**Portable X-ray residual stress analyser: measuring head and stand**

**Who needs it**
- Integrators who install stress measurement at one customer's site, on welds and machined parts too large for a laboratory.
- Every site differs: uneven floor, and pipes and fixtures where the stand must go.

**What it must do**
- Hold the X-ray beam and both detectors on one spot and tilt them about it, ±30° over flat work, at 8°/s or faster.
- Reach a spot 550 mm in front of the stand's upright part.
- Adjust in height by 260 mm. The final focus is powered, at 8 mm/s or faster.
- Cover diffraction angles from 110° to 165°, and allow both iso- and side-inclination, changed without tools.
- Stand free, without tipping at any setting.
- Close the beam and hold the head up if power fails.
- Let the tube be changed on site with its hoses left on.

**What it must fit**
- Our control case: 24 V and 5 V DC; 30 kV, 10 mA, by a plug with M16 x 1 nut and 50 mm cone; water at 3 bar, 1.5 l/min, in 6 x 4 mm hose.
- Approved tube: 22 mm diameter, 118 mm long, water-cooled.
- Approved detectors: two, 56 x 34 x 18 mm, with a 32 mm strip that works 50 mm from the spot.
- The site's earth lead, with an M10 lug.

**Limits**
- 20 kg at most, without cables.
- Dry, covered shop floor, 5 to 35 °C, one shift a day.
- Alignment verified to ASTM E915 on stress-free powder.

**Business**
- 30 a year.
- Build cost under €12,000, without tube, detectors and laser.
- We have milling, turning, sheet metal, welding, printing and assembly in house. Regular suppliers do castings, mouldings, extrusions, gears, grinding and coatings.

---

**An axis where nothing can stand**

The tilt axis has to lie in the surface being measured. That rules out an ordinary shaft: a bearing of 30 mm radius on that axis would reach 30 mm into flat work. A six-axis arm could make the movement in software, but one with this reach weighs about 20 kg, which is the whole allowance. So I use an arc stage. Two end plates stand on either side of a drum, and a carriage rides over it on cam followers in arc tracks of about 64.5 mm radius. The lowest edge of the plates is 13 mm above the axis, so flat work passes underneath.

The rollers sit 20° each side of the top. With ±35° of travel and 2° of overrun the tracks run 57° each way, which fits in plates 132 mm wide. An eccentric roller at each end takes up the play.

I estimate the tilting part at 3.3 kg, with its centre about 95 mm above the axis: 3.3 × 9.81 × 0.095 × sin 35° = 1.8 N m. A steel worm on a bronze sector cut as a 132-tooth wheel, module 1, gives 0.15 N m × 132 × 0.35 = 6.9 N m from a NEMA 17 stepper. Its lead angle is 3.6°, so it locks itself and needs no brake. At 10°/s the motor turns at 220 rpm. Motor and driver lie on opposite sides of the carriage. At 35° the motor's lower corner is 53 cos 35° − 71 sin 35° = 2.7 mm above flat work.

**Reaching the spot and keeping the head level**

A single swinging arm would tip the head each time its height changed. Two link bars and a strut form a parallelogram with 162 mm centres, so the upper bracket stays upright. A separate wrist swings ±72° for sloping work. These joints are set once per job, so they are clamped by hand; motors there would add mass and cost.

With the link level, about 6.2 kg hangs some 0.4 m from the lift pivot, or 24 N m. Two M10 clamps at 24 mm radius, each tightened to 10 kN, hold 2 × 10,000 × 0.15 × 0.024 = 72 N m, counting one friction face each. Fitted bolts clamp the elbow too, so the strut is needed only while the arm is being moved.

**Sharing out the height**

A motor slide for the full 260 mm would be about 321 mm long, since end blocks, carriage and clearances use 61 mm. I split the height: 165 mm on a 226 mm slide, and 135 mm on three hand-turned legs, which are needed anyway for uneven floors. Together they give 300 mm.

The slide lifts about 7.1 kg, or 70 N. A ball screw of 2 mm lead gives 0.12 × 2π / 0.002 × 0.85 = 320 N, and 10 mm/s needs 300 rpm. A ball screw runs back under load, so this motor has a spring-applied brake. With the link level the overhang puts about 70 N × 0.43 m = 30 N m on two size 12 rail blocks. Each takes half, against a usual static rating near 36 N m.

The legs are Tr20 x 4 stainless screws in bronze nuts. Their lead angle is about 4°, so they stay where they are set, and a lock collar takes out the thread play. The three arms swing on the hub to get feet around obstacles, the rear one by 40° and the front ones by only 7° and 11°, so that the stand can't tip. The rear one is 325 mm long and solid, as a counterweight, and has a heavier foot; the front ones are 230 mm and pocketed. Each comes off with one M8 screw for transport.

**The head**

The collimator ends 30 mm above the spot. Both detectors slide on one arc about the spot, each by 30°. The 32 mm strip at 50 mm spans 35°, so together the settings cover 105° to 170°. The arc hangs from a holder that turns 90° about the beam between two stops, held by a disc spring, and this changes the method without tools. A laser sensor on the holder finds the surface for the powered focus.

The shutter is a cross-drilled stainless bar, turned a quarter turn by a small gear motor and closed by a torsion spring. When shut, at least 3.2 mm of steel stands in the 3 mm beam. At 30 keV iron attenuates by about 64 per cm, so e⁻²⁰ passes. Two switches read the bar's position.

The tube turns 300 W into heat; 1.5 l/min of water warms by 300 / (0.025 × 4186) = 2.9 K. Water enters through copper pipes soldered into a brass housing and a manifold cap with four O-rings. Two screws free the cap and the gland nut behind frees the high-voltage plug; then the tube slides out forwards while the hoses stay on.

**Making thirty a year**

The cost aim decides the processes. A simple mould at perhaps €5,000 would add €170 to each motor box in the first year, so the box is printed in PA12. Casting patterns for the structural pieces have the same trouble, and most of those faces need machining anyway. Hub, arms, slide, cheeks, links, tilt stage, boom and holder are therefore milled from 6061-T6 and mostly anodised, with corner radii that suit end mills. The arch plates, where rollers run, still have plain anodising in the model; it must be changed to hard anodising.

Screws, rods, pins, nuts, post, collimator and worm are turned. The sector is milled and hobbed. Slide cover, tube hood and filter clips are bent from 1 mm sheet. The feet are milled steel. Rails, ball screw, bearings, motors, brake, encoders, switches, couplings and unions are bought. Where two dowels locate a piece, one usually enters a round hole and the other a short slot, so the scatter of their distance can't jam them.

**Cables, assembly and service**

Hoses, high voltage, detector and signal cables run as one bundle beside the link, slide through a loop on the handle and arch to the boom. A tie there keeps the pull of the hoses and the high-voltage cable off fittings and plug. The slide's cables from the control case pass through the hub.

The slide is built first and screwed to the hub; then come cheeks and links, legs, bracket and handle. Tilt stage and head are built on the bench. All soldering on the tube housing is done before seals or tube go in.

**Check against the brief**

- Tilt ±30° over flat work: met, with ±35°, for detectors at the steel setting, where the arc's ends clear by 2 mm. Missed at the outer settings: at 30° of tilt the detectors may stand up to 10° out, and fully out only about 11° of tilt is left in iso-inclination and 23° in side-inclination. The operator is therefore to enter the method and the detectors' setting, and the controller to stop the tilt there, 2° short of flat work. That limit isn't in the model yet, and a wrong entry, which it can't see, would drive a detector into the work, so holder and detectors need position switches. A line at 110° needs some strip on both sides of it, so the detectors stand almost fully out there and side-inclination falls short of 30° too. In iso-inclination a 110° ray leaves 70° from the beam and runs into flat work beyond 20° of tilt, so before release I must ask the buyer whether less tilt will do for the low angles.
- Tilt speed: met by calculation, 10°/s.
- Reach: met, 558 mm ahead of the motor box with the link at its steepest downward setting and 681 mm with it level.
- Height: met, 300 mm; powered focus at 10 mm/s.
- Diffraction angles and both methods: met, 105° to 170°, by thumb screws and a turn of the holder.
- Tipping: met by calculation, with the margin to be tested at a 10° lean. With three equal feet a level link would put the weight 7.1 × 430 / 18 = 170 mm ahead of the slide's back. If it sits some 350 mm up, a 10° lean moves it another 350 × tan 10° = 62 mm, right to the line through the front feet, which crosses at 232 mm as normally set. The rear foot, 340 mm behind the slide's back, is therefore a steel block of 110 x 60 x 26 mm, 1 kg heavier than the others. It brings the weight in to (7.1 × 430 − 1 × 340) / 19 = 143 mm, and to (7.1 × 350 − 1 × 340) / 19 = 113 mm with the link as normally set. Front arms free to swing some 30° back would bring the line in to 128 mm, behind the weight of a level link, so the swing recesses stop them 2° behind their normal place and keep the line at 226 mm. With the rear arm swung fully in, by 10°, its leg and the arm itself take the weight out by (2.4 × 30 + 1.4 × 16) / 19 = 5 mm, to 148 mm. That leaves 78 mm to the line, or 73 mm square to it, against the 62 mm of the lean. It costs the front arms most of their backward swing: where a pipe lies under a front foot, the whole stand may have to move. Whether the sites leave room for that is still to be asked of the buyer; if not, the front arms must be longer.
- Power failure: met by layout, with shutter spring, Z brake and self-locking worm. The spring gives at least 11 N mm, against about 5 to turn back the unpowered gear motor, and the brake holds 0.25 × 2π / 0.002 = 785 N against 70 N; closing time to be tested.
- Tube change with hoses on: met, as they end on the housing, not on tube or cap.
- Control case, tube and detectors: met, with 24 V and 5 V parts, M16 x 1 nut and 50 mm cone, unions for 6 x 4 hose, a seat for the 22 x 118 mm tube, and the 56 x 34 x 18 mm detectors' faces 50 mm from the spot.
- M10 earth: the lug fits, but anodising insulates. Its contact face must therefore be masked to stay bare, which the model doesn't note yet, and the earth path through the joints is to be tested. The tube housing has its own earth wire from the control case, but anodised hinges and greased bearings can't be trusted to carry a fault beside a 30 kV cable. A flexible earth wire of 2.5 mm² therefore runs from a screw of its own on the hub, which stays tight when the site's lead comes off, to upper bracket, tilt stage and boom, with slack for their movements and masked, bare metal under each lug. Carriage and links have no lug; they need their own on this wire, and the test must cover them.
- Mass: open. I estimate 19 kg, with the heavy rear foot, which is too near the limit to call met; to be weighed.
- Shop floor, 5 to 35 °C and one shift a day: to be tested. The slide has open side slots and no seals, so it suits only dry, covered places.
- ASTM E915: to be tested. The worm's 0.1 mm backlash at 66 mm radius is 0.09° of tilt, which the encoder on the motor can't see.
- Cost: not costed, so the €12,000 isn't shown to be kept; bought parts, suppliers' work and our own hours have to be priced before release. Hand-set joints, milling from stock, bent sheet and the printed box serve it.

design.py (build123d, millimetres) builds the pieces and their assembly, and ends with product, the parts list, where each made piece names the folder of its shop programs. Its other words: bodies: what moves as one, the first standing still; joins: how the copies of a body hold; joints: a tree, each at 0 in the pose drawn; loose: taken away before the rest moves; stops: copies that meet at the end of a range; loops: pins that close a linkage; couples: gears, screws, belts and cables; springs: their two ends; cables: drawn only; order: each copy with the way it comes from, and how far; show: about six seconds of the product at work; beside: lies by the product; yearly: how many are made in a year; spec: the ratings, loads, sizes and flows of such a product; drives: what moves each axis; tools: tool points with their payload; unit: two parts of one bought reducer or screw. Part 1 of 4:

FILE: design.py
"""Portable X-ray residual stress analyser: tripod, Z slide, parallelogram arm, arc tilt stage, boom and measuring head."""
from math import acos, asin, copysign, cos, degrees, hypot, pi, radians, sin, sqrt, tan

from build123d import *

ADD, CUT, KEEP = Mode.ADD, Mode.SUBTRACT, Mode.INTERSECT
FRONT, BACK, FAR, NEAR, UP, DOWN = (1, 0, 0), (-1, 0, 0), (0, 1, 0), (0, -1, 0), (0, 0, 1), (0, 0, -1)
SIDES = (-1, 1)  # near, far


def polar(r, angle):
    return r * cos(radians(angle)), r * sin(radians(angle))


def on_arc(r, angle):
    """(y, z) of a point at an angle from the upright."""
    return polar(r, angle)[::-1]


# ---------------------------------------------------------------- threads and fits
PITCH = {2: 0.4, 2.5: 0.45, 3: 0.5, 4: 0.7, 5: 0.8, 6: 1, 8: 1.25, 10: 1.5, 12: 1.75}
FINE = {5: 0.5, 6: 0.75, 8: 0.75, 10: 1, 16: 1}
CORE = {2: 1.6, 2.5: 2.05, 3: 2.5, 4: 3.3, 5: 4.2, 6: 5, 8: 6.8, 10: 8.5, 12: 10.2}
CLEAR = {2: 2.4, 2.5: 2.9, 3: 3.4, 4: 4.5, 5: 5.5, 6: 6.6, 8: 9, 10: 10.4}
SINK = {3: 6, 4: 8, 5: 9.5, 6: 11}  # counterbores for ISO 4762 heads
HEAD = {2: (3.8, 1.5), 2.5: (4.5, 2), 3: (5.5, 2.5), 4: (7, 3), 5: (8.5, 4), 6: (10, 5), 8: (13, 6), 10: (16, 8)}  # diameter, key
RUN, PRESS, LEAD_IN = 0.04, 0.06, 0.4  # play off a running shaft, interference on a turned one, chamfer on fitted bores
TIGHT, SNUG = 0.02, 0.01  # an undersize reamer for pressed dowels and bushes; the light press of bearing rings and push-on hubs
SLOT_PLAY, SLOT_GIVE = 0.02, 0.5  # the slot for the second dowel of a pair: its play across, and its room each way along

# ---------------------------------------------------------------- stand (hub: origin on its underside, at the slide's back)
HUB_Z, HUB_T, HUB_HALF, HUB_GAP, HUB_REAR = 322, 18, 115, 61, -74
PRONG_NEAR, PRONG_FAR = 150, 93
FRONT_ARM, REAR_ARM = 230, 325
ARMS = [((66, -88), -77, FRONT_ARM), ((66, 88), 16, FRONT_ARM), ((-50, 50), 153, REAR_ARM)]  # pivot, heading, length
ARM_SWINGS = [(-75.5, 3.5), (12.5, 5.5), (163, 20)]  # middle and half of each swing; wider ones would let the stand tip
SPARE_PIVOT, EARTH_AT, CABLE_HOLE = (-50, -50), (130, -92), (-12, 40)
ARM_H, ARM_W, ARM_FLAT, ARM_JAW, ARM_HEEL, ARM_NOSE, FORK_DEPTH, FORK_ROUND = 46, 40, 28, 20, 16, 24, 40, 5.5
ARM_Z = HUB_Z - ARM_JAW
ARM_PIN_D, ARM_DOWEL_D, ARM_DOWEL_X, SWING_RECESS = 12, 6, 17, 4.5
BLOCK_X, BLOCK_HALF, BLOCK_H = 36, 26, 60
BLOCK_SCREWS, BLOCK_SINK, BLOCK_DOWELS = [(-27, -15), (-27, 15), (-10, 0)], 6.5, [(-9, s * 20.5) for s in SIDES]
MOUNT_SCREWS = [(s * 13, z) for z in (277, 312, 331) for s in SIDES]  # y, height above the floor
MOUNT_DOWELS = (270, 296)  # heights above the floor
BLOCK_SEATS = [(*p, 0) for p in BLOCK_DOWELS], UP, 5, 11.5  # for the dowels: places, the way out, size and depth
LEG_D, LEG_PITCH, LEG_ROOT, LEG_THREAD, LEG_STUB = 20, 4, 15.5, 199, 13  # ISO 2904 Tr20 x 4
NUT_D, NUT_RIM, NUT_THREAD, NUT_CORE, NUT_MAJOR = 26, 2, 24, LEG_D - LEG_PITCH, LEG_D + 0.5
CREST_BREAK, NUT_ENTRY = 0.2, 2.5  # chamfers on the screw's crests, and past the full depth at both ends of a nut's thread
FOOT, FOOT_TURN, FOOT_SPIGOT, FOOT_SINK = (54, 32, 26), 28, 14, 10
REAR_FOOT = (110, 60)  # 1 kg heavier than the others, as ballast
COLLAR_D, COLLAR_H, COLLAR_Z, COLLAR_SKIRT = 30, 28, 164, 12
LEG_Z, COLLAR_PHASE = COLLAR_Z + COLLAR_SKIRT, COLLAR_SKIRT + LEG_PITCH / 2
KNOB_Z, NUT_PHASE = LEG_Z + LEG_THREAD, (LEG_Z - ARM_Z - ARM_H + LEG_PITCH / 2) % LEG_PITCH
KNOB_D, KNOB_H, KNOB_HUB, KNOB_BORE, KNOB_STUB, KNOB_PIN_Z = 60, 33, 28, 12, 20, 8

# ---------------------------------------------------------------- Z slide (origin: middle of its back)
SLIDE_Z, SLIDE_HALF, SLIDE_W, SLIDE_T = 290, 113, 45, 35
BASE_T, RIB_T, WALL_Y, WALL_X, CAP_T, SHEET = 5, 6.5, 42, 14.5, 7, 1
BASE_SEATS = [(0, 0, z - SLIDE_Z) for z in MOUNT_DOWELS[::-1]], BACK, 4, RIB_T
CAP_IN, CAP_Z = SLIDE_HALF - CAP_T, SLIDE_HALF - CAP_T / 2
COVER_EDGE, COVER_NOTCH, COVER_TOP = 27, 35, CAP_IN - 0.3
CAP_BACK_Y, CAP_SIDE_X, COVER_SCREW_Y = 28, 10, 38.5
RAIL_Y, RAIL_W, RAIL_H, RAIL_L, RAIL_HOLES = 28, 12, 8, 210, range(-100, 101, 25)  # MGN12 rail
GUIDE_W, GUIDE_L, GUIDE_H, GUIDE_THREAD = 27, 45.4, 13, 3.5  # MGN12H block
GUIDE_HOLES = [(a * 10, b * 10) for a in SIDES for b in SIDES]
SCREW_X, SCREW_D, SCREW_LEAD = 20, 8, 2  # ball screw 0802
BALL_NUT_D, BALL_NUT_HOLES = 15, [polar(11, a) for a in (60, 120, 240, 300)]
CARRIAGE_Z, STROKE = -43, 165
TABLE_X, TABLE_L, SPOT_FACE, WING_Y, WING_LEAD = (BASE_T + GUIDE_H, 26), 45, 1, 47.5, 0.5
WEB_X, WEB_Z, WEB_HALF = (SCREW_X - 11, SCREW_X + 11), (-14.5, -0.5), 14
WING_X, WING_SCREWS = sum(TABLE_X) / 2, (-17, 0, 17)
SEAT_Z, PILOT_D = (86, 95), 22  # the top block's bearing seat; NEMA 17 pilot
LIMIT_X, LIMIT_Y, LIMIT_Z = WEB_X[0] - 0.5, 10, (WEB_Z[0] - STROKE / 2, WEB_Z[1] + STROKE / 2)  # the web's edges trip the switches at the ends of the stroke
PLATE, PLATE_T, PLATE_EAR, EAR_T = (48, 52), 8, 28, 4
MOTOR_Z = SLIDE_HALF + PLATE_T
MOTOR_W, MOTOR_L, MOTOR_SHAFT, SHAFT_D, SHAFT_FLAT = 42, 28, 12, 5, 2  # NEMA 17
MOTOR_HOLES = [(a * 15.5, b * 15.5) for a in SIDES for b in SIDES]  # NEMA 17
COUPLING_D, COUPLING_L, COUPLING_GAP, COUPLING_SCREWS = 15, 18, 3, (3.5, 14.5)
BRAKE_L, ENCODER_D, ENCODER_L, ENCODER_EAR = 18, 22, 10, 14
BOX_X, BOX_HALF, BOX_H, BOX_WALL, BOX_Z, BOX_SINK = (-41, 30), 27.5, 48, 2, 132, 1.5
PILLAR_L, PILLARS = 55, [(a * 20.5, b * 22.5) for a in SIDES for b in SIDES]
SPACER_L, BOX_BOARD_Z = 10, 23

# ---------------------------------------------------------------- driver (origin: middle of the board's underside)
BOARD_OUTLINE, BOARD_T = [(25, -18), (25, 18), (21, 22), (-21, 22), (-25, 18), (-25, -18), (-21, -22), (21, -22)], 1.6
BOARD_HOLES = [(a * 21, b * 14) for a in SIDES for b in SIDES]
DRIVER_W, DRIVER_CORNER, DRIVER_BASE_T, DRIVER_FLOOR, LID_T, LID_ROOM, LID_SINK, PAD_X = 51, 8, 9, 4, 10.5, 6.5, 3, 18.6
FIN_X, FIN_GAP, FIN_DEPTH, SHORT_FIN_X, SHORT_FIN_Y = [-16 + 3 * k for k in range(7)], 2, 2.5, (11, 14), -12
SUPPLY_AT, SENSOR_AT, TERMINAL_AT, LAMP_AT = (8, 17), (-10, 17), (21, 0), (7, -17)
SOCKET_ROW, SOCKET_TAIL, TERMINAL_TAIL = -2.45, 3.4, 4.5  # pins of JST PH sockets and of a 3.5 mm terminal block, from the board's top
SUPPLY_PINS, SENSOR_PINS = ([(2 * k + 1 - poles, SOCKET_ROW) for k in range(poles)] for poles in (7, 6))
TERMINAL_PINS, LAMP_PINS = [(0, 3.5 * (k - 1.5)) for k in range(4)], [(s * 1.27, 0) for s in SIDES]

# ---------------------------------------------------------------- arm (origins: the lift pivot, the elbow, the wrist pivot)
PIVOT, LINK, LINK_ANGLE, LINK_LIMITS, STRUT_AT = (99, 257), 162, 55, (-76, 56), (4, 40)
CHEEK_R, CHEEK_Y, CHEEK_REAR_Y, CHEEK_REAR, CHEEK_STEP, CHEEK_TOP_R = 39, (37, 45), (46, 52), -85, (-61, -49), 9
CLAMP_R, CLAMP_D, SLOT_SHORT, CRANK_BEVEL = 24, 10, 0.5, 5
CROSS_X, CROSS_T, CROSS_SCREWS, CHEEK_SINK = -39, 14, (-31, 14, 41), 4
BAR_W, BAR_T, STRUT_W, STRUT_T, BUSH_PROUD, SIDE_PLAY = 24, 12, 18, 16, 0.2, 0.1
BAR_Y, ELBOW_HEAD, ELBOW_FLATS, ELBOW_SHANK = CHEEK_Y[0] - BAR_T, 20, 17, 17
PIVOT_D, PIVOT_SEAT, ELBOW_D, STRUT_SHAFT_D, STRUT_PIN_D, BUSH_WALL = 8, 4, 12, 10, 6, 1
BRACKET_X, BRACKET_HALF, BRACKET_TOP, LUG_R, LUG_HALF = (17, 39), 43, 54, 11, 16
HANDLE_X, HANDLE_Y, HANDLE_Z, HANDLE_SCREWS, HANDLE_SINK = (26, 39), (40, 48), (26, 99), (34, 48), 4
WRIST_AT, TONGUE_R, TONGUE_HALF = (75, 19), 11, 14
WRIST_R, WRIST_T, WRIST_CLAMP_R, WRIST_SWING, WRIST_PIN_D, WRIST_END = 32, 6, 22, 72, 12, 25
WRIST_SCREWS = [(19.5, s * 26.5) for s in SIDES]
WRIST_BLOCK_X, WRIST_BOLTS, WRIST_BOLT_SINK, WRIST_DOWELS = (13, 43), (-16, 7), 13, [(s * 13, -17) for s in SIDES]
WRIST_SEATS = [(WRIST_BLOCK_X[1], *p) for p in WRIST_DOWELS], FRONT, 5, 10

# ---------------------------------------------------------------- tilt stage (origin: on the tilt axis, under the worm)
TILT_AT, TILT = (119, -45), 35
ARCH_R, ARCH_HALF, ARCH_FOOT, ARCH_T, GAP_X = 84, 66, 13, 16, (-60, 36)
ROLLER_R, ROLLER_D, ROLLER_ANGLE, TRACK_DEPTH, OVERRUN = 64.5, 13, 20, 9, 2  # cam follower CF5
TRACK_PLAY, STUD_L, STUD_PLAIN, PRESSER_SCREW_X = 0.25, 13, 5.5, 4.5  # an eccentric third roller at each end takes up the play
PRESSER_R = ROLLER_R + TRACK_PLAY
DRUM_R, DRUM_FOOT, FACE_RECESS = 55, 16, 1.5
DRUM_SCREWS, DRUM_DOWELS, DRUM_SINK = [on_arc(45, a) for a in (-52, -22, 22, 52)], [on_arc(45, a) for a in (-37, 37)], 7
FLANK_SCREW = (31, -47, 25)
DRUM_SEATS = [([(x, *p) for p in DRUM_DOWELS], out, 5, 9) for x, out in zip(GAP_X, (BACK, FRONT))]
CHANNEL_HALF, CHANNEL_Z = 26, 32
MODULE, TEETH, WORM_D, WORM_L, BACKLASH, FLANK = 1, 132, 16, 26, 0.1, 20
WORM_Z, WORM_LEAD = (MODULE * TEETH + WORM_D) / 2, pi * MODULE
HELIX = degrees(MODULE / WORM_D)
SECTOR_W, SECTOR_PLAY, SECTOR_Z, SECTOR_HALF, SECTOR_SCREWS = 10, 0.2, 40, 45, (-14, 14)
END_GAP, SADDLE_HALF, SADDLE_TOP, SADDLE_R, DRIVER_X = 2, 38, 100, 57, -9
MOTOR_Y, TILT_SHAFT = 43, 10  # the motor lies opposite its driver, so that both clear flat work at full tilt
SADDLE_X = (GAP_X[0] + END_GAP, GAP_X[1] - END_GAP)
BEARING_Y, BEARING_T, WORM_BORE, WORM_CAP_RECESS, SHIM_T = (-26, 20), 6, 19, (13, 2), 0.3  # bearings 698
WORM_CAP_SCREWS = [polar(13, a) for a in (-20, 160)]
WORM_COUPLING_Y, WORM_COUPLING_L, WORM_COUPLING_SCREWS = BEARING_Y[1] + BEARING_T + 0.5, 12, (3, 9)
PAD_D, PAD_SEAT, PADS = 8, 4, [on_arc(77.5, a) for a in (-12, 12)]
ROLLERS = [on_arc(ROLLER_R, s * ROLLER_ANGLE) for s in SIDES]
HOME_X, HOME_WELL, HOME_NOTCH, SENSE_GAP, POCKET_TOP = -39.5, 32, (-43, -34), 0.6, 82
SECTOR_WAY = [((30, 52), 57), ((-48, 39.5), 63.2), ((-25, 25), 70)]  # span across and roof of each step
NECK_X, NECK_TOP, LEG_X, LEG_TOP, NECK_WAY = -33, 116, (54, 70), 120, (5, 105)
NECK_SCREWS, NECK_DOWELS, NECK_SINK = [(x, s * 14) for x in (-24, 22) for s in SIDES], [(-24, 0), (22, 0)], 5.5
SADDLE_SEATS = [(*p, SADDLE_TOP) for p in NECK_DOWELS[::-1]], UP, 5, 9

# ---------------------------------------------------------------- boom and head (origin: the measuring spot)
SPOT_X = 276
BOOM_X, BOOM_HALF, BOOM_Z, DECK_Z, FLOOR_Z, BOOM_WALL = (LEG_X[1] - SPOT_X, 18), 22, 72, 86, 75, 5
BOOM_TOP, BOOM_SLOPE, BOOM_END_T = 119, [(-183, 119), (-122, 99)], 12
BOOM_SCREWS, BOOM_DOWELS = [(s * 13, z) for z in (80, 93) for s in SIDES], [(0, 79), (0, 91)]
BOOM_SEATS = [(LEG_X[1], *p) for p in BOOM_DOWELS[::-1]], FRONT, 4, 11.5  # in the boom's bracket
AMP_SCREWS, LEAD_HOLE, FLOOR_HOLE, TIE_HOLE = [(-184, 85), (-149, 102)], (-183, 96), (-68, 10), (-183, 115)
BLANKS = [((-201, -BOOM_HALF, 98), NEAR), *(((x, -6.5, BOOM_Z), DOWN) for x in (-199, -133))]  # spare threads, closed by screws
WARNING_LAMPS = [(x, BOOM_HALF, 86) for x in (-180, -165)]  # X-rays on, shutter open
LABEL_AT, LABEL, LABEL_T, STRIP_AT, STRIP, STRIP_SCREWS = (-161, 92), (30, 19, 1.5), 0.5, (-37, 83), (58, 5.6, 1), (-13, 13)
LABEL_NOTCH = AMP_SCREWS[1][0] - LABEL_AT[0], LABEL[1] / 2, 7.5
SHUTTER_Z, SHUTTER_D, SHUTTER_X, BEAM_D = (FLOOR_Z + DECK_Z) / 2, 7, (-59, 12), 3
ARBOR_D, VANE_D, VANE_END, VANE_FLAT, VANE_W, SHUT_X, OPEN_X = 8, 10, -29, 3, 10, -35, -46
SHUTTER_PIN, SHUTTER_PIN_X, SHUTTER_PIN_ANGLE, DRIVE_SLOT, DRIVE_SLOT_L = (2, 10), -27, -45, (-1.6, 1.1), 6.3
SPRING_X, SPRING_R, SPRING_WIRE, SPRING_LEG = (-24.5, -17.5), 4.8, 0.6, 12
SPRING_HOOK = (*polar(SPRING_R, SHUTTER_PIN_ANGLE + degrees(asin((SHUTTER_PIN[0] + SPRING_WIRE) / 2 / SPRING_R))), SHUTTER_PIN_X - 1.5)
SPRING_FOOT = (-SPRING_LEG, FLOOR_Z - SHUTTER_Z + SPRING_WIRE / 2, SPRING_X[1] - 0.4)
ACTUATOR_X, ACTUATOR_TAB, ACTUATOR_SCREWS = (-88, -62), 2, [(-92, s * 3) for s in SIDES]
BAY_X, BAY_Y, BAY_END = (-50, -104), (-13, 14), -15  # room for the spring's leg on the near side, and for switches and leads on the far side
POST_D, POST_Z, POST_SHANK, POST_END, POST_DOWEL = 24, 75, 12, 53, (0, -9)
ARBOR_END = -POST_D / 2 - 0.2
TUBE_Z, TUBE_D, TUBE_X, TUBE_SPRING = 100, 22, (-112, 6), 1.6
HV_THREAD, HV_WELL, HV_CONE, HV_CONE_D, HV_COLLAR, HV_TAIL, HV_NUT_D = 16, 10, 50, (12, 7), (-9.5, -7.5), 22, 18
BOND_AT, BOND_WAY, LUG_T = (-62, 18), (18, 103), 0.8  # the tube housing's own earth, and its wire's way in
EARTH_SEATS = [(112, -80, HUB_T), (28, -BRACKET_HALF, 5), (32, 0, WRIST_R), (-200, BOOM_HALF, 100)]  # M4 for the stand's earth wire: on hub, upper bracket, wrist block and boom
HOUSING_X, HOUSING_TOP, HOUSING_FOOT, HOUSING_END, END_TOP, END_BEVEL = (-116, TUBE_X[1]), 112.5, 7, 8, 119, 13.5
HOUSING_SCREWS, HOUSING_DOWELS = [(x, s * 18) for x in (-100, -10) for s in SIDES], [(-85, 18), (-37, -18)]
HOUSING_SEATS = [(*p, DECK_Z) for p in HOUSING_DOWELS[::-1]], DOWN, 3, HOUSING_FOOT  # the round hole is the one nearer the beam
COOLER_T, COOLER_SCREWS, WATER_X, KEY_Z = 12, [(s * 16.5, TUBE_Z) for s in SIDES], 12.5, 107
PIPE_D, PIPE_WALL, PIPE_Y, PIPE_Z, PIPE_X, FITTING_X = 4, 0.5, 5.5, 115, (-132, 10), (-148, -123)
WATER_PORTS, GLAND_D, GLAND_DEPTH = [(s * PIPE_Y, z) for z in (TUBE_Z, PIPE_Z) for s in SIDES], 5.6, 1.4  # for O-rings 4 x 1
HOSE_D, HOSE_BORE, FITTING_THREAD = 6, 4, (14, 19)  # polyurethane hose 6 x 4
HOOD_X, HOOD_SIDE, HOOD_TOP, HOOD_R, HOOD_CORNER, HOOD_SCREWS, HOOD_SCREW_Z = (-122, 19), 107, 120.5, 5, 4, (-112, 2), 89.5
HOLDER_Z, DISC_R, DISC_T, SPINE_HALF, STOP_R, STOP_ANGLE, STOP_DEPTH = 62, 21, 3, 12, 16, 135, 3.5
ARC_SCREWS, ARC_DOWEL, ARC_SINK = [(s * 7.5, 67) for s in SIDES], (0, 67), 3.5
ARC_X, ARC_R, ARC_SLOT_R, ARC_SLOT, ARC_GROOVE, ARC_FOOT = (-41, -28), (54, 68), 61, (19, 50), 14, 35
ARC_END = 88 - TILT  # its ends stay 2 degrees above flat work at full tilt
KEY_W, KEY_T, KEY_PLAY, KEY_GROOVE = 8, 5, 0.03, 5.3
DETECTOR_ANGLE, DETECTOR_R, DETECTOR_HALF, DETECTOR_END, STRIP_HALF = 27.5, (50, 68), 17, 28, 16
DETECTOR_SCREW, DETECTOR_PIN, SOCKET_X, CLIP_SCREW_Z, CASE_SCREWS = 7.5, 13.5, 19, 63, (-12, 3)
KEY_PINS = [(-DETECTOR_END, *on_arc(ARC_SLOT_R, s * DETECTOR_PIN)) for s in SIDES]
KEY_SEATS = KEY_PINS, FRONT, 3, KEY_T
TALL_PLUG, JACK_SCREWS = 21, [(25.5, s * 3.5) for s in SIDES]
CLIP_HALF, CLIP_FOOT, CLIP_EAR, WINDOW_HALF, FOIL_T, FOIL_MOUNT = 24, STRIP_HALF, 6, 4, 0.016, 0.1
COLLIMATOR_D, COLLIMATOR_TIP, RING_NUT_Z, RING_TOP, RING_FLATS = 8, 30, 44, HOLDER_Z - 0.7, (13, 4)
LASER, LASER_TILT, LASER_SCREWS = (33, 16, 21), 21, [(33, 67), (45, 67)]
LASER_BEAM, LASER_REACH = 4, 68  # the beam leaves so far from the case's rear end, and meets the spot after so far

UMBILICAL, UMBILICAL_AT, WATER_COUPLING_D = (56, 84, 34), (-640, 340, 0), 14
HOSE_ENDS, HV_END = [(y, WATER_COUPLING_D / 2) for y in (-56, -76)], (-130, HV_NUT_D / 2)  # (y, z) beside the umbilical connector

# ---------------------------------------------------------------- specimen and its support
SPECIMEN_D, SPECIMEN_L, VEE_H, PACKING_H, RISER_H, JACK_PLATE = 54, 168, 20, 70, 105, (184, 200, 10)

ELBOW = Vector(PIVOT[0], 0, PIVOT[1]) + Vector(polar(LINK, LINK_ANGLE)[0], 0, polar(LINK, LINK_ANGLE)[1])
WRIST = ELBOW + Vector(WRIST_AT[0], 0, WRIST_AT[1])
TILT_AXIS = WRIST + Vector(TILT_AT[0], 0, TILT_AT[1])
SPOT = TILT_AXIS + Vector(SPOT_X, 0, 0)
JACK_H = SPOT.Z - SPECIMEN_D - VEE_H - PACKING_H - RISER_H


# ================================================================ features
def at_x(x):
    """A sketch plane (y, z) that extrudes toward +x."""
    return Plane.YZ.offset(x)


def at_y(y):
    """A sketch plane (x, z) that extrudes toward -y."""
    return Plane.XZ.offset(-y)


def at_z(z):
    return Plane.XY.offset(z)


def on(point, out):
    """A place on a face, with its z axis pointing out of it."""
    return Location(Plane(origin=point, x_dir=(0, 1, 0) if out[0] else (1, 0, 0), z_dir=out))


def both(half):
    return -half, half


def outline(*corners, mode=ADD):
    """A polygon in the open sketch; a corner is (u, v) or (u, v, radius)."""
    face = Face(Wire.make_polygon([c[:2] for c in corners]))
    for u, v, r in (c for c in corners if len(c) == 3):
        face = face.fillet_2d(r, [face.vertices().sort_by_distance((u, v, 0))[0]])
    add(face if face.normal_at().Z > 0 else -face, mode=mode)


def patch(u, v, radius=0, mode=ADD):
    """A rectangle between limits in the open sketch."""
    with Locations((sum(u) / 2, sum(v) / 2)):
        size = abs(u[1] - u[0]), abs(v[1] - v[0])
        RectangleRounded(*size, radius, mode=mode) if radius else Rectangle(*size, mode=mode)


def arc_slot(r, start, end, width, mode=ADD):
    SlotArc(Edge.make_three_point_arc(*(polar(r, a) for a in (start, (start + end) / 2, end))), width, mode=mode)


def octagon(width, corner):
    a, b = width / 2, width / 2 - corner
    outline((a, -b), (a, b), (b, a), (-b, a), (-a, b), (-a, -b), (-b, -a), (b, -a))


def block(x, y, z, mode=ADD):
    with Locations((sum(x) / 2, sum(y) / 2, sum(z) / 2)):
        Box(*(abs(b - a) for a, b in (x, y, z)), mode=mode)


def boss(points, out, d, height, mode=ADD):
    with Locations(*(on(p, out) for p in points)):
        Cylinder(d / 2, height, align=(Align.CENTER, Align.CENTER, Align.MIN), mode=mode)


def turned(*profile):
    """A solid of revolution about z through (radius, z)."""
    with BuildPart() as part:
        with BuildSketch(Plane.XZ):
            outline(*profile)
        revolve(axis=Axis.Z)
    return part.part


def stepped(points, out, *profile):
    """Holes of a profile (diameter, depth), from the face inward."""
    cutter = turned((0, -profile[0][1]), *((d / 2, -z) for d, z in profile), (0, -profile[-1][1]))
    with Locations(*(on(p, out) for p in points)):
        add(cutter, mode=CUT)


def drilled(points, out, d, depth):
    stepped(points, out, (d, 0), (d, depth))


def fitted(points, out, d, depth, through=False):
    """A reamed or bored seat with a lead-in, at both ends if it goes through."""
    far_end = [(d, depth - LEAD_IN), (d + 2 * LEAD_IN, depth)] if through else [(d, depth)]
    stepped(points, out, (d + 2 * LEAD_IN, 0), (d, LEAD_IN), *far_end)


def hole_and_slot(pair, out, d, depth, size=None):
    """Takes two dowels: a reamed hole (of another size, if it grips) places the piece, and a slot that points at the hole clocks it and leaves their distance free."""
    fitted(pair[:1], out, size or d, depth)
    first, second = map(Vector, pair)
    face = Plane(origin=second, x_dir=second - first, z_dir=out)
    with BuildPart() as cutter:
        for levels in (((0, LEAD_IN), (LEAD_IN, 0)), ((LEAD_IN, 0), (depth, 0))):
            for below, wider in levels:
                with BuildSketch(face.offset(-below)):
                    SlotCenterToCenter(2 * SLOT_GIVE, d + SLOT_PLAY + 2 * wider)
            loft(ruled=True)
    add(cutter.part, mode=CUT)


def tapped(points, out, size, depth):
    """A blind thread, with its core hole three pitches deeper."""
    stepped(points, out, (size, 0), (size, depth), (CORE[size], depth), (CORE[size], depth + 3 * PITCH[size]))


def counterbored(points, out, size, sink, depth):
    stepped(points, out, (SINK[size], 0), (SINK[size], sink), (CLEAR[size], sink), (CLEAR[size], depth))


def countersunk(points, out, size, depth):
    top = 2.24 * size + 0.02
    stepped(points, out, (top, 0), (CLEAR[size], (top - CLEAR[size]) / 2), (CLEAR[size], depth))


def hexagon(z, across, height, mode=ADD):
    with BuildSketch(at_z(z)) as sketch:
        RegularPolygon(across / 2, 6, major_radius=False)
    extrude(sketch.sketch, amount=height, mode=mode)


def groove(lead, *section):
    """One turn of a right-hand helical groove; section: (radius, half width) from its root to beyond its crest."""
    with BuildPart() as part:
        with BuildLine() as path:
            Helix(lead, lead, section[0][0])
        with BuildSketch(Plane.XZ):
            Polygon(*((r, -w) for r, w in section), *section[::-1], align=None)
        sweep(path=path.line, is_frenet=True)
    return part.part


def acme(r):
    """Half the width of the leg screw's groove at a radius."""
    return LEG_PITCH / 4 + 0.04 + (r - (LEG_D / 2 - LEG_PITCH / 4)) * tan(radians(15))


def crest_gap(r):
    """The same between the 45 degree chamfers of its crests."""
    crest = (LEG_D - RUN) / 2
    return acme(crest - CREST_BREAK) + r - crest + CREST_BREAK


def nut_gap(r):
    return LEG_PITCH / 2 - acme(r) + 0.1


# ================================================================ stand
def make_hub_plate():
    with BuildPart() as part:
        with BuildSketch():
            outline((HUB_REAR, -66, 20), (10, -HUB_HALF, 30), (PRONG_NEAR, -HUB_HALF, 26), (PRONG_NEAR, -HUB_GAP, 14), (0, -HUB_GAP, 10),
                    (0, HUB_GAP, 10), (PRONG_FAR, HUB_GAP, 26), (PRONG_FAR, HUB_HALF, 26), (10, HUB_HALF, 30), (HUB_REAR, 66, 20))
        extrude(amount=HUB_T)
        faces = part.edges().group_by(Axis.Z)
        chamfer(faces[0] + faces[-1], 1)
        with BuildSketch():  # each arm's dowel swings between the walls of a recess
            for (pivot, _, _), (middle, swing) in zip(ARMS, ARM_SWINGS):
                with Locations(Pos(*pivot) * Rot(0, 0, middle)):
                    patch((10, 45), both(polar(ARM_DOWEL_X, swing)[1] + ARM_DOWEL_D / 2), 3.5)
        extrude(amount=SWING_RECESS, mode=CUT)
        fitted([(*p, HUB_T) for p in [*(a[0] for a in ARMS), SPARE_PIVOT]], UP, ARM_PIN_D, HUB_T, True)
        fitted([(*p, HUB_T) for p in BLOCK_DOWELS], UP, 5 - TIGHT, HUB_T, True)
        counterbored([(*p, HUB_T) for p in BLOCK_SCREWS], UP, 6, BLOCK_SINK, HUB_T)
        drilled([(*EARTH_AT, HUB_T)], UP, 10, HUB_T)  # M10 earth point
        fitted([(*CABLE_HOLE, HUB_T)], UP, 14, HUB_T, True)  # for the slide's leads
        tapped([EARTH_SEATS[0]], UP, 4, 6)
        tapped([(0, y, z - HUB_Z) for y, z in MOUNT_SCREWS if z > HUB_Z], FRONT, 5, 12)
    return part.part


def make_hub_block():
    with BuildPart() as part:
        with BuildSketch(at_y(BLOCK_HALF)):
            outline((0, 0), (-BLOCK_X, 0), (-BLOCK_X, -30, 8), (-20, -BLOCK_H, 4), (0, -BLOCK_H))
        extrude(amount=2 * BLOCK_HALF)
        tapped([(*p, 0) for p in BLOCK_SCREWS], UP, 6, 16)
        hole_and_slot(*BLOCK_SEATS)  # these keep its face in line with the plate's edge
        fitted([(0, 0, z - HUB_Z) for z in MOUNT_DOWELS], FRONT, 4 - TIGHT, 9)
        tapped([(0, y, z - HUB_Z) for y, z in MOUNT_SCREWS if z < HUB_Z], FRONT, 5, 12)
    return part.part


def stand_arm(length, hollow):
    """A barrel-sectioned beam, forked over the hub, on which the pivot's screw clamps it; origin under its pivot."""
    flat, end = ARM_FLAT / 2, length + ARM_NOSE
    with BuildPart() as part:
        with BuildSketch(at_x(-ARM_HEEL)):
            with BuildLine():
                for s in SIDES:
                    ThreePointArc((s * flat, 0), (s * ARM_W / 2, ARM_H / 2), (s * flat, ARM_H))
                for z in (0, ARM_H):
                    Line((-flat, z), (flat, z))
            make_face()
        extrude(amount=ARM_HEEL + end)
        with BuildSketch():
            patch((-ARM_W, end - ARM_W), both(ARM_W))
            with Locations((end - ARM_W, 0)):
                Circle(ARM_W)
        extrude(amount=ARM_H, mode=KEEP)
        with BuildSketch(at_y(ARM_W / 2)):
            patch((-2 * ARM_HEEL, FORK_DEPTH), (ARM_JAW, ARM_JAW + HUB_T + SIDE_PLAY), FORK_ROUND)
        extrude(amount=ARM_W, mode=CUT)
        if hollow:
            with BuildSketch():  # lightening pocket
                patch((FORK_DEPTH + 12, length - 24), both(10), 7)
            extrude(amount=34, mode=CUT)
        fitted([(0, 0, ARM_H)], UP, ARM_PIN_D, ARM_H, True)
        fitted([(ARM_DOWEL_X, 0, 0)], DOWN, ARM_DOWEL_D - TIGHT, ARM_JAW)
        fitted([(length, 0, ARM_H)], UP, NUT_D, ARM_H)
    return part.part


def make_front_arm():
    return stand_arm(FRONT_ARM, hollow=True)


def make_rear_arm():
    """Left solid: it lies opposite the head."""
    return stand_arm(REAR_ARM, hollow=False)


def make_arm_pin():
    r, length = (ARM_PIN_D - RUN) / 2, ARM_H - 1
    with BuildPart() as part:
        add(turned((0, -length), (r - 0.5, -length), (r, 0.5 - length), (r, 0), (12.5, 0), (12.5, 2), (11.5, 3), (0, 3)))
        tapped([(0, 0, -length)], DOWN, 8, 18)
    return part.part


def nut_thread(start, length):
    """Cuts Tr20 x 4 in a bore, from a turn below the start."""
    turn = groove(LEG_PITCH, *((x, nut_gap(x)) for x in (NUT_CORE / 2 - 0.3, NUT_MAJOR / 2)))
    with Locations(*(Location((0, 0, start + (k - 1) * LEG_PITCH), (0, 0, 90)) for k in range(length // LEG_PITCH + 2))):
        add(turn, mode=CUT)


def make_leg_nut():
    """Origin under its rim. Tr20 x 4 in its upper part; the bore below guides the screw on its crests."""
    r, core, guide, low = (NUT_D + PRESS) / 2, NUT_CORE / 2, LEG_D / 2, NUT_RIM - NUT_THREAD
    with BuildPart() as part:
        add(turned((core + NUT_ENTRY, NUT_RIM), (15.5, NUT_RIM), (16, NUT_RIM - 0.5), (16, 0), (r, 0), (r, 1 - ARM_H), (r - 0.5, -ARM_H), (guide + LEAD_IN, -ARM_H),
                   (guide, LEAD_IN - ARM_H), (guide, low + core - guide), (core, low), (core, NUT_RIM - NUT_ENTRY)))
        nut_thread(NUT_PHASE - NUT_THREAD, NUT_THREAD)
    return part.part


def make_leg_screw():
    """Origin at the shoulder on the rod. M12 below, Tr20 x 4, and the knob's seat above."""
    r, seat, top = (LEG_D - RUN) / 2, (KNOB_BORE - RUN) / 2, LEG_THREAD + KNOB_STUB
    with BuildPart() as part:
        add(turned((0, -LEG_STUB), (4.8, -LEG_STUB), (6, 1.2 - LEG_STUB), (6, -3), (4.7, -3), (4.7, 0), (7.5, 0), (r, 2.5), (r, LEG_THREAD - 2.5),
                   (7.5, LEG_THREAD), (seat, LEG_THREAD), (seat, top - 0.5), (seat - 0.5, top), (0, top)))
        turn = groove(LEG_PITCH, *((x, acme(x)) for x in (LEG_ROOT / 2, r - CREST_BREAK)), (r + 0.2, crest_gap(r + 0.2)))
        with Locations(*(Location((0, 0, (k - 1) * LEG_PITCH), (0, 0, 90)) for k in range(LEG_THREAD // LEG_PITCH + 3))):
            add(turn, mode=CUT)
        drilled([(0, -r, LEG_THREAD + KNOB_PIN_Z)], NEAR, 3 - TIGHT, LEG_D)
    return part.part


def make_leg_collar():
    """The leg's lock nut: it is parked over the end of the rod, and run up against the leg nut once the height is set."""
    r, core, skirt = COLLAR_D / 2, NUT_CORE / 2, NUT_CORE / 2 + NUT_ENTRY
    seat = COLLAR_SKIRT - 1  # from here its lower cone lies on the rod's chamfer
    with BuildPart() as part:
        add(turned((skirt, 0), (r - 2, 0), (r, 2), (r, COLLAR_H - 2), (r - 2, COLLAR_H), (skirt, COLLAR_H), (core, COLLAR_H - NUT_ENTRY), (core, seat + NUT_ENTRY), (skirt, seat)))
        nut_thread(COLLAR_PHASE - LEG_PITCH, COLLAR_H - COLLAR_SKIRT + LEG_PITCH)
    return part.part


def make_leg_rod():
    """Origin at the shoulder on the foot."""
    r, spigot, low, top = LEG_D / 2, (FOOT_SPIGOT - RUN) / 2, FOOT_SINK - FOOT[2] - 0.2, LEG_Z - FOOT[2]
    with BuildPart() as part:
        add(turned((0, low), (spigot - 0.5, low), (spigot, low + 0.5), (spigot, 0), (r - 0.5, 0), (r, 0.5), (r, top - 0.5), (r - 0.5, top), (0, top)))
        tapped([(0, 0, low)], DOWN, 8, 17)
        tapped([(0, 0, top)], UP, 12, LEG_STUB + 3)
    return part.part


def stand_foot(length, width):
    with BuildPart() as part:
        with BuildSketch():
            RectangleRounded(length, width, 2)
        extrude(amount=FOOT[2])
        chamfer(part.edges().group_by(Axis.Z)[-1], 1)
        fitted([(0, 0, FOOT[2])], UP, FOOT_SPIGOT, FOOT[2])
        drilled([(0, 0, 0)], DOWN, 20, FOOT_SINK)  # for the rod's retaining screw
    return part.part


def make_foot():
    return stand_foot(*FOOT[:2])


def make_rear_foot():
    return stand_foot(*REAR_FOOT)


def make_star_knob():
    r = KNOB_D / 2
    with BuildPart() as part:
        add(turned((0, 0), (KNOB_HUB / 2, 0, 1), (KNOB_HUB / 2, 16), (r, 16, 2), (r, KNOB_H - 5, 3), (r / 2, KNOB_H, 40), (0, KNOB_H)))
        with BuildSketch(at_z(15)):
            with PolarLocations(r + 6, 7):
                Circle(10)
        extrude(amount=KNOB_H, mode=CUT)
        drilled([(0, 0, 0)], DOWN, KNOB_BORE, KNOB_STUB + 1)
        drilled([(0, -r, KNOB_PIN_Z)], NEAR, 3, KNOB_D)
    return part.part


# ================================================================ Z slide
CAP_BACK_SCREWS = [(0, s * CAP_BACK_Y, 0) for s in SIDES]


def make_slide_base():
    ends = both(CAP_Z)
    with BuildPart() as part:
        block((0, WALL_X), both(SLIDE_W), both(SLIDE_HALF))
        block((BASE_T, WALL_X), both(WALL_Y), both(SLIDE_HALF), CUT)
        block((0, RIB_T), both(RAIL_Y - RAIL_W / 2), both(CAP_IN))  # shoulder for rails and end blocks
        drilled([(BASE_T, s * RAIL_Y, z) for s in SIDES for z in RAIL_HOLES], FRONT, 3, BASE_T)
        countersunk([(RIB_T, y, z - SLIDE_Z) for y, z in MOUNT_SCREWS], FRONT, 5, RIB_T)
        hole_and_slot(*BASE_SEATS)
        drilled([(RIB_T, LIMIT_Y, z) for z in LIMIT_Z], FRONT, 5, RIB_T)  # M5 x 0.5
        drilled([(x, y, z) for x, y, _ in CAP_BACK_SCREWS for z in ends], BACK, CLEAR[3], BASE_T)
        for s in SIDES:
            drilled([(CAP_SIDE_X, s * SLIDE_W, z) for z in ends], (0, s, 0), CLEAR[2.5], SLIDE_W - WALL_Y)
    return part.part


def end_block():
    """What both ends of the slide share; origin at the middle of its thickness, on the slide's back."""
    with BuildPart() as part:
        block((BASE_T, SLIDE_T - SHEET), both(WALL_Y), both(CAP_T / 2))
        tapped([(BASE_T, y, z) for _, y, z in CAP_BACK_SCREWS], BACK, 3, 8)
        tapped([(SLIDE_T - SHEET, s * COVER_SCREW_Y, 0) for s in SIDES], FRONT, 2.5, 6)
        for s in SIDES:
            tapped([(CAP_SIDE_X, s * WALL_Y, 0)], (0, s, 0), 2.5, 6)
    return part.part


def make_bottom_block():
    with BuildPart() as part:
        add(end_block())
        fitted([(SCREW_X, 0, CAP_T / 2)], UP, 11, 6)  # bearing 685 floats here
        drilled([(SCREW_X, 0, CAP_T / 2)], UP, 9, CAP_T)
    return part.part


def make_top_block():
    low, high = (z - CAP_Z for z in SEAT_Z)
    top = CAP_T / 2
    with BuildPart() as part:
        add(end_block())
        block((SLIDE_T - SHEET, SLIDE_T + 1), both(COVER_NOTCH - 0.5), both(top))
        boss([(SCREW_X, 0, low)], UP, 25, -low)
        fitted([(SCREW_X, 0, top)], UP, PILOT_D, 2.5)
        drilled([(SCREW_X, 0, top)], UP, 18, top - high)
        fitted([(SCREW_X, 0, low)], DOWN, 15 - SNUG, high - low)  # two bearings F696
        drilled([(SCREW_X + 13, 0, MOTOR_Z - COUPLING_GAP - COUPLING_L + COUPLING_SCREWS[0] - CAP_Z)], FRONT, 3.6, 6)  # key way to the coupling
        drilled([(SCREW_X, s * PLATE_EAR, top) for s in SIDES], UP, 4, CAP_T)
    return part.part


def make_motor_plate():
    with BuildPart() as part:
        with BuildSketch():
            RectangleRounded(*PLATE, 3)
            with Locations(*((0, s * PLATE_EAR) for s in SIDES)):
                Circle(5.5, mode=CUT)
        extrude(amount=PLATE_T)
        with BuildSketch():
            RectangleRounded(PLATE[0], 2 * PLATE_EAR + 12, 4)
        extrude(amount=EAR_T)
        boss([(0, 0, 0)], DOWN, PILOT_D - RUN, 2)
        fitted([(0, 0, PLATE_T)], UP, PILOT_D, 2.5)
        drilled([(0, 0, PLATE_T)], UP, 17, PLATE_T + 2)
        counterbored([(*p, 0) for p in MOTOR_HOLES], DOWN, 3, 4, PLATE_T)
        drilled([(0, s * PLATE_EAR, EAR_T) for s in SIDES], UP, CLEAR[4], EAR_T)
        drilled([(*p, PLATE_T) for p in PILLARS], UP, 3, PLATE_T)  # M3
    return part.part


def make_z_carriage():
    """Origin level with its middle, on the slide's back."""
    with BuildPart() as part:
        block(TABLE_X, both(WING_Y), both(TABLE_L / 2))
        chamfer(part.edges().filter_by(Axis.Z), WING_LEAD)
        block(WEB_X, both(WEB_HALF), WEB_Z)
        with BuildSketch(at_x(TABLE_X[0])):  # room for the ball nut below and the bearings above
            patch(both(WEB_HALF + 0.5), (-TABLE_L, WEB_Z[0]))
            patch(both(WEB_HALF + 0.5), (WEB_Z[1], TABLE_L))
        extrude(amount=TABLE_X[1] - TABLE_X[0], mode=CUT)
        fitted([(SCREW_X, 0, WEB_Z[0])], DOWN, BALL_NUT_D, WEB_Z[1] - WEB_Z[0])
        tapped([(SCREW_X + x, y, WEB_Z[0]) for x, y in BALL_NUT_HOLES], DOWN, 3, 8)
        counterbored([(TABLE_X[1], s * RAIL_Y + y, z) for s in SIDES for y, z in GUIDE_HOLES], FRONT, 3, SPOT_FACE, TABLE_X[1] - TABLE_X[0])
        for s in SIDES:
            tapped([(WING_X, s * WING_Y, z) for z in WING_SCREWS], (0, s, 0), 4, 9)
    return part.part


def make_slide_cover():
    with BuildPart() as part:
        with BuildSketch(at_z(-SLIDE_HALF)):
            outline((COVER_EDGE, -SLIDE_W), (SLIDE_T, -SLIDE_W, 2 * SHEET), (SLIDE_T, SLIDE_W, 2 * SHEET), (COVER_EDGE, SLIDE_W), (COVER_EDGE, SLIDE_W - SHEET),
                    (SLIDE_T - SHEET, SLIDE_W - SHEET, SHEET), (SLIDE_T - SHEET, SHEET - SLIDE_W, SHEET), (COVER_EDGE, SHEET - SLIDE_W))
        extrude(amount=2 * SLIDE_HALF)
        block((0, SLIDE_T), both(COVER_NOTCH), (COVER_TOP, SLIDE_HALF), CUT)
        drilled([(SLIDE_T, a * COVER_SCREW_Y, b * CAP_Z) for a in SIDES for b in SIDES], FRONT, CLEAR[2.5], SHEET)
    return part.part


def make_motor_box():
    """Stands on four pillars and lifts off with the driver board; origin on the screw's axis, at its open underside."""
    inside, rear = BOX_H - BOX_WALL, BOX_X[0] + BOX_WALL
    seat = MOTOR_Z + PILLAR_L - BOX_Z
    with BuildPart() as part:
        with BuildSketch():
            patch(BOX_X, both(BOX_HALF), 1.5)
        extrude(amount=BOX_H)
        block((rear, BOX_X[1] - BOX_WALL), both(BOX_HALF - BOX_WALL + 0.1), (0, inside), CUT)
        boss([(*p, seat) for p in PILLARS], UP, 7, inside - seat)
        counterbored([(*p, BOX_H) for p in PILLARS], UP, 3, BOX_SINK, BOX_H - seat)
        drilled([(BOX_X[0], x, BOX_BOARD_Z + y) for x, y in BOARD_HOLES], BACK, CLEAR[3], BOX_WALL)
        block((rear + 1, rear + SPACER_L), (BOX_HALF - BOX_WALL, BOX_HALF), (BOX_BOARD_Z - 9, BOX_BOARD_Z + 9), CUT)  # window to the terminals
        block((BOX_X[0], rear), (TERMINAL_AT[0] - 2, TERMINAL_AT[0] + 2), (BOX_BOARD_Z - 7.5, BOX_BOARD_Z + 7.5), CUT)  # and to their screws
        drilled([(BOX_X[0], LAMP_AT[0], BOX_BOARD_Z - LAMP_AT[1])], BACK, 4.2, BOX_WALL)  # for the lamp
    return part.part


def make_pillar():
    """Origin on the shoulder above its M3 stud."""
    with BuildPart() as part:
        hexagon(0, 4.5, PILLAR_L)
        boss([(0, 0, 0)], DOWN, 3, 6)
        drilled([(0, 0, PILLAR_L)], UP, 3, 8)
    return part.part


def make_rail():
    """Origin under its middle; x is its height."""
    with BuildPart() as part:
        block((0, RAIL_H), both(RAIL_W / 2), both(RAIL_L / 2))
        for s in SIDES:
            block((5, 6.6), (s * (RAIL_W / 2 - 0.8), s * RAIL_W), both(RAIL_L), CUT)
        counterbored([(RAIL_H, 0, z) for z in RAIL_HOLES], FRONT, 3, 4.5, RAIL_H)
    return part.part


def make_guide_block():
    with BuildPart() as part:
        block((3, GUIDE_H), both(GUIDE_W / 2), both(GUIDE_L / 2))
        block((0, RAIL_H + RUN), both(RAIL_W / 2 + RUN), both(GUIDE_L), CUT)
        for s in SIDES:
            block((5 + RUN, 6.6 - RUN), (s * (RAIL_W / 2 - 0.7), s * (RAIL_W / 2 + 1)), both(GUIDE_L / 2))
        drilled([(GUIDE_H, *p) for p in GUIDE_HOLES], FRONT, 3, GUIDE_THREAD)
    return part.part


def make_ball_screw():
    foot, shoulder, neck, top = -CAP_IN - 0.5, SEAT_Z[0] - 1.2, SEAT_Z[1] + 5, MOTOR_Z - MOTOR_SHAFT - 0.5
    with BuildPart() as part:
        add(turned((0, foot - 5), (2.5, foot - 5), (2.5, foot), (SCREW_D / 2, foot), (SCREW_D / 2, shoulder), (3, shoulder), (3, neck), (SHAFT_D / 2, neck), (SHAFT_D / 2, top), (0, top)))
        block((SHAFT_FLAT, SHAFT_D), both(SHAFT_D), (neck + 1, top), CUT)
    return part.part


def make_ball_nut():
    """Origin on the flange's face."""
    r, bore = (BALL_NUT_D - RUN) / 2, (SCREW_D + RUN) / 2
    with BuildPart() as part:
        add(turned((bore, -5), (14, -5), (14, 0), (r, 0), (r, 14), (bore, 14)))
        block(both(9.5), both(15), both(15), KEEP)
        drilled([(*p, 0) for p in BALL_NUT_HOLES], UP, CLEAR[3], 5)
    return part.part


def stator(through_bolts):
    """NEMA 17 case; origin on its flange, shaft toward -z."""
    with BuildPart() as part:
        with BuildSketch():
            octagon(MOTOR_W, 3.5)
        extrude(amount=MOTOR_L)
        boss([(0, 0, 0)], DOWN, PILOT_D - RUN, 2)
        stepped([(0, 0, MOTOR_L)], UP, (SHAFT_D + RUN, 0), (SHAFT_D + RUN, 6), (26, 6), (26, MOTOR_L - 6), (SHAFT_D + RUN, MOTOR_L - 6), (SHAFT_D + RUN, MOTOR_L + 2))
        if through_bolts:
            drilled([(*p, MOTOR_L) for p in MOTOR_HOLES], UP, 3.2, MOTOR_L)
            drilled([(s * ENCODER_EAR, 0, MOTOR_L) for s in SIDES], UP, 2.5, 5)
        else:
            drilled([(*p, 0) for p in MOTOR_HOLES], DOWN, 3, 5)
            drilled([(*p, MOTOR_L) for p in MOTOR_HOLES], UP, 3, 7)
    return part.part


def rotor(shaft, tail):
    r = SHAFT_D / 2
    with BuildPart() as part:
        add(turned((0, -shaft), (r, -shaft), (r, 6.05), (12.8, 6.05), (12.8, MOTOR_L - 6.05), (r, MOTOR_L - 6.05), (r, MOTOR_L + tail), (0, MOTOR_L + tail)))
        block((SHAFT_FLAT, SHAFT_D), both(SHAFT_D), (-shaft, -3), CUT)
        block((SHAFT_FLAT, SHAFT_D), both(SHAFT_D), (MOTOR_L + 1, MOTOR_L + tail), CUT)
    return part.part


def make_z_stator():
    return stator(False)


def make_z_rotor():
    return rotor(MOTOR_SHAFT, BRAKE_L + ENCODER_L - 2)


def make_tilt_stator():
    return stator(True)


def make_tilt_rotor():
    return rotor(TILT_SHAFT, ENCODER_L - 2)


def coupling(length, waist, grubs):
    r, low, high = COUPLING_D / 2, (length - waist) / 2, (length + waist) / 2
    with BuildPart() as part:
        add(turned((SHAFT_D / 2, 0), (r, 0), (r, low), (6, low), (6, high), (r, high), (r, length), (SHAFT_D / 2, length)))
        drilled([(r, 0, z) for z in grubs], FRONT, 3, 6)
    return part.part


def make_coupling():
    return coupling(COUPLING_L, 4, COUPLING_SCREWS)


def make_worm_coupling():
    return coupling(WORM_COUPLING_L, 2, WORM_COUPLING_SCREWS)


def keyed_disc(d, z):
    """A disc whose bore fits the flat of a 5 mm shaft."""
    with BuildPart() as part:
        with BuildSketch(at_z(z[0])):
            Circle(d / 2)
            Circle((SHAFT_D - SNUG) / 2, mode=CUT)
            patch((SHAFT_FLAT, SHAFT_D), both(SHAFT_FLAT))
        extrude(amount=z[1] - z[0])
    return part.part


def make_brake():
    with BuildPart() as part:
        with BuildSketch():
            octagon(MOTOR_W, 3.5)
        extrude(amount=BRAKE_L)
        stepped([(0, 0, BRAKE_L)], UP, (7, 0), (7, BRAKE_L - 6), (29, BRAKE_L - 6), (29, BRAKE_L - 2), (7, BRAKE_L - 2), (7, BRAKE_L))
        drilled([(*p, BRAKE_L) for p in MOTOR_HOLES], UP, CLEAR[3], BRAKE_L)
        drilled([(s * ENCODER_EAR, 0, BRAKE_L) for s in SIDES], UP, 2.5, 5)
    return part.part


def make_brake_disc():
    return keyed_disc(28, (2.1, 5.9))

def make_encoder():
    with BuildPart() as part:
        with BuildSketch():
            SlotCenterToCenter(2 * ENCODER_EAR, 7)
        extrude(amount=2)
        boss([(0, 0, 0)], UP, ENCODER_D, ENCODER_L)
        stepped([(0, 0, 0)], DOWN, (6, 0), (6, 2), (19, 2), (19, 7), (6, 7), (6, ENCODER_L - 1))
        drilled([(s * ENCODER_EAR, 0, 2) for s in SIDES], UP, CLEAR[2.5], 2)
    return part.part


def make_encoder_disc():
    return keyed_disc(18, (2.5, 6.5))


def make_proximity_switch():
    """M5 x 0.5 barrel; origin on its sensing face."""
    return turned((0, 0), (2.5, 0), (2.5, 20), (1.8, 20), (1.8, 23), (0, 23))


# ================================================================ stepper driver
def make_driver_board():
    with BuildPart() as part:
        with BuildSketch():
            outline(*BOARD_OUTLINE)
            with Locations(*BOARD_HOLES):
                Circle(1.6, mode=CUT)
            for at, pins, d in ((SUPPLY_AT, SUPPLY_PINS, 0.75), (SENSOR_AT, SENSOR_PINS, 0.75), (TERMINAL_AT, TERMINAL_PINS, 1.2), (LAMP_AT, LAMP_PINS, 0.9)):
                with Locations(at), Locations(*pins):
                    Circle(d / 2, mode=CUT)
        extrude(amount=BOARD_T)
    return part.part


def board_pads(height, z):
    """The four pads between which the board is held."""
    for x, y in BOARD_HOLES:
        block((copysign(PAD_X, x), copysign(DRIVER_W / 2, x)), (y - 3, y + 3), (z, z + height))


def make_driver_base():
    """Lies on the tilt carriage and holds the worm cap in. Its pads keep the longest pins 2 mm off its floor, in which the screws are flush."""
    with BuildPart() as part:
        with BuildSketch():
            octagon(DRIVER_W, DRIVER_CORNER)
            patch((-DRIVER_X - 7, -DRIVER_X + 7), (-DRIVER_W, SECTOR_WAY[0][1] - WORM_Z), 3.5, CUT)  # the sector passes here
        extrude(amount=DRIVER_FLOOR)
        board_pads(DRIVER_BASE_T - DRIVER_FLOOR, DRIVER_FLOOR)
        countersunk([(x - DRIVER_X, y, DRIVER_FLOOR) for x, y in WORM_CAP_SCREWS], UP, 3, DRIVER_FLOOR)
        drilled([(*p, DRIVER_BASE_T) for p in BOARD_HOLES], UP, 3, DRIVER_BASE_T)
    return part.part


def make_driver_lid():
    """The finned cover; origin on the board's top."""
    half = DRIVER_W / 2
    with BuildPart() as part:
        with BuildSketch(at_z(0.6)):
            octagon(DRIVER_W, DRIVER_CORNER)
        extrude(amount=LID_T - 0.6)
        with BuildSketch():
            patch(both(18), both(half - 3), 3.5)
        extrude(amount=LID_ROOM, mode=CUT)
        board_pads(1, 0)
        with BuildSketch():  # openings for the plugs and the terminal block
            patch(both(19.5), (11.5 + 6, half + 9))
            patch(both(17), (12, half + 9), 3.5)
            patch((16.5, half + 9), both(9), 3.5)
        extrude(amount=LID_T, mode=CUT)
        with BuildSketch(at_z(LID_T)):
            for x in FIN_X:
                patch((x - FIN_GAP / 2, x + FIN_GAP / 2), both(half + 1))
            for x in SHORT_FIN_X:
                SlotCenterPoint((x, -half), (x, SHORT_FIN_Y), FIN_GAP)
        extrude(amount=-FIN_DEPTH, mode=CUT)
        counterbored([(*p, LID_T) for p in BOARD_HOLES], UP, 3, LID_SINK, LID_T)
        drilled([(*LAMP_AT, LID_T)], UP, 4.2, LID_T)
    return part.part


def socket(pins):
    """A side-entry JST PH socket with its keyed plug in it; the leads leave toward +y."""
    half = len(pins) + 0.95
    with BuildPart() as part:
        block(both(half), (-3.8, 3.8), (0, 4.8))
        block(both(half - 1), (3.8, 6), (0.4, 4.4))
        block(both(1.5), (-1, 3.8), (4.3, 4.8), CUT)
        boss([(*p, 0) for p in pins], DOWN, 0.6, SOCKET_TAIL)
    return part.part


def make_supply_socket():
    return socket(SUPPLY_PINS)


def make_sensor_socket():
    return socket(SENSOR_PINS)


def make_terminal_block():
    with BuildPart() as part:
        block(both(3.8), both(7), (0, 9))
        drilled([(*p, 9) for p in TERMINAL_PINS], UP, 2.6, 1.5)
        drilled([(3.8, y, 3) for _, y in TERMINAL_PINS], FRONT, 2.2, 3)
        boss([(*p, 0) for p in TERMINAL_PINS], DOWN, 0.9, TERMINAL_TAIL)
    return part.part


def make_lamp():
    with BuildPart() as part:
        add(turned((0, 0), (1.9, 0), (1.9, 1), (1.5, 1), (1.5, LID_T, 1.4), (0, LID_T)))
        boss([(*p, 0) for p in LAMP_PINS], DOWN, 0.6, SOCKET_TAIL)
    return part.part


def make_spacer():
    with BuildPart() as part:
        hexagon(0, 5.5, SPACER_L)
        drilled([(0, 0, SPACER_L)], UP, 3, SPACER_L)
    return part.part


# ================================================================ parallelogram arm
def make_far_cheek():
    """The quadrant that carries and clamps a link bar; origin on the lift axis, in the arm's middle."""
    (inner, outer), (rear_in, rear_out) = CHEEK_Y, CHEEK_REAR_Y
    top, wing_x = STRUT_AT[1] + CHEEK_TOP_R, WING_X - PIVOT[0]
    lean = degrees(acos(STRUT_AT[0] / hypot(*STRUT_AT)) - acos((CHEEK_R - CHEEK_TOP_R) / hypot(*STRUT_AT)))
    with BuildPart() as part:
        with BuildSketch(at_y(rear_out)):
            outline((CHEEK_REAR, -CHEEK_R, 2), (0, -CHEEK_R), polar(CHEEK_R, lean), tuple(Vector(STRUT_AT) + Vector(polar(CHEEK_TOP_R, lean)))[:2], (STRUT_AT[0], top), (CHEEK_REAR, top, 2))
            Circle(CHEEK_R)
            with Locations(STRUT_AT):
                Circle(CHEEK_TOP_R)
            arc_slot(CLAMP_R, LINK_LIMITS[0] + SLOT_SHORT, LINK_LIMITS[1] - SLOT_SHORT, CLEAR[CLAMP_D], CUT)
        extrude(amount=rear_out - inner)
        with BuildSketch(at_z(-CHEEK_R)):  # the crank that clears the slide
            outline((CHEEK_STEP[1], outer), (CHEEK_R, outer), (CHEEK_R, rear_out), (CHEEK_STEP[1] - CRANK_BEVEL, rear_out), (CHEEK_STEP[1], rear_out - CRANK_BEVEL))
            patch((CHEEK_REAR, CHEEK_STEP[0]), (inner, rear_in))
            patch([x - PIVOT[0] + s * RUN / 2 for x, s in zip(TABLE_X, SIDES)], (inner, WING_Y))  # groove for the carriage's wing
        extrude(amount=CHEEK_R + top, mode=CUT)
        drilled([(wing_x, rear_out, SLIDE_Z + CARRIAGE_Z + z - PIVOT[1]) for z in WING_SCREWS], FAR, CLEAR[4], rear_out - WING_Y)
        counterbored([(CROSS_X, outer, z) for z in CROSS_SCREWS], FAR, 5, CHEEK_SINK, outer - inner)
        fitted([(STRUT_AT[0], inner, STRUT_AT[1])], NEAR, PIVOT_D, outer - inner)
        fitted([(0, inner, 0)], NEAR, PIVOT_D, PIVOT_SEAT)
        drilled([(0, outer, 0)], FAR, CLEAR[4], outer - inner)
    return part.part
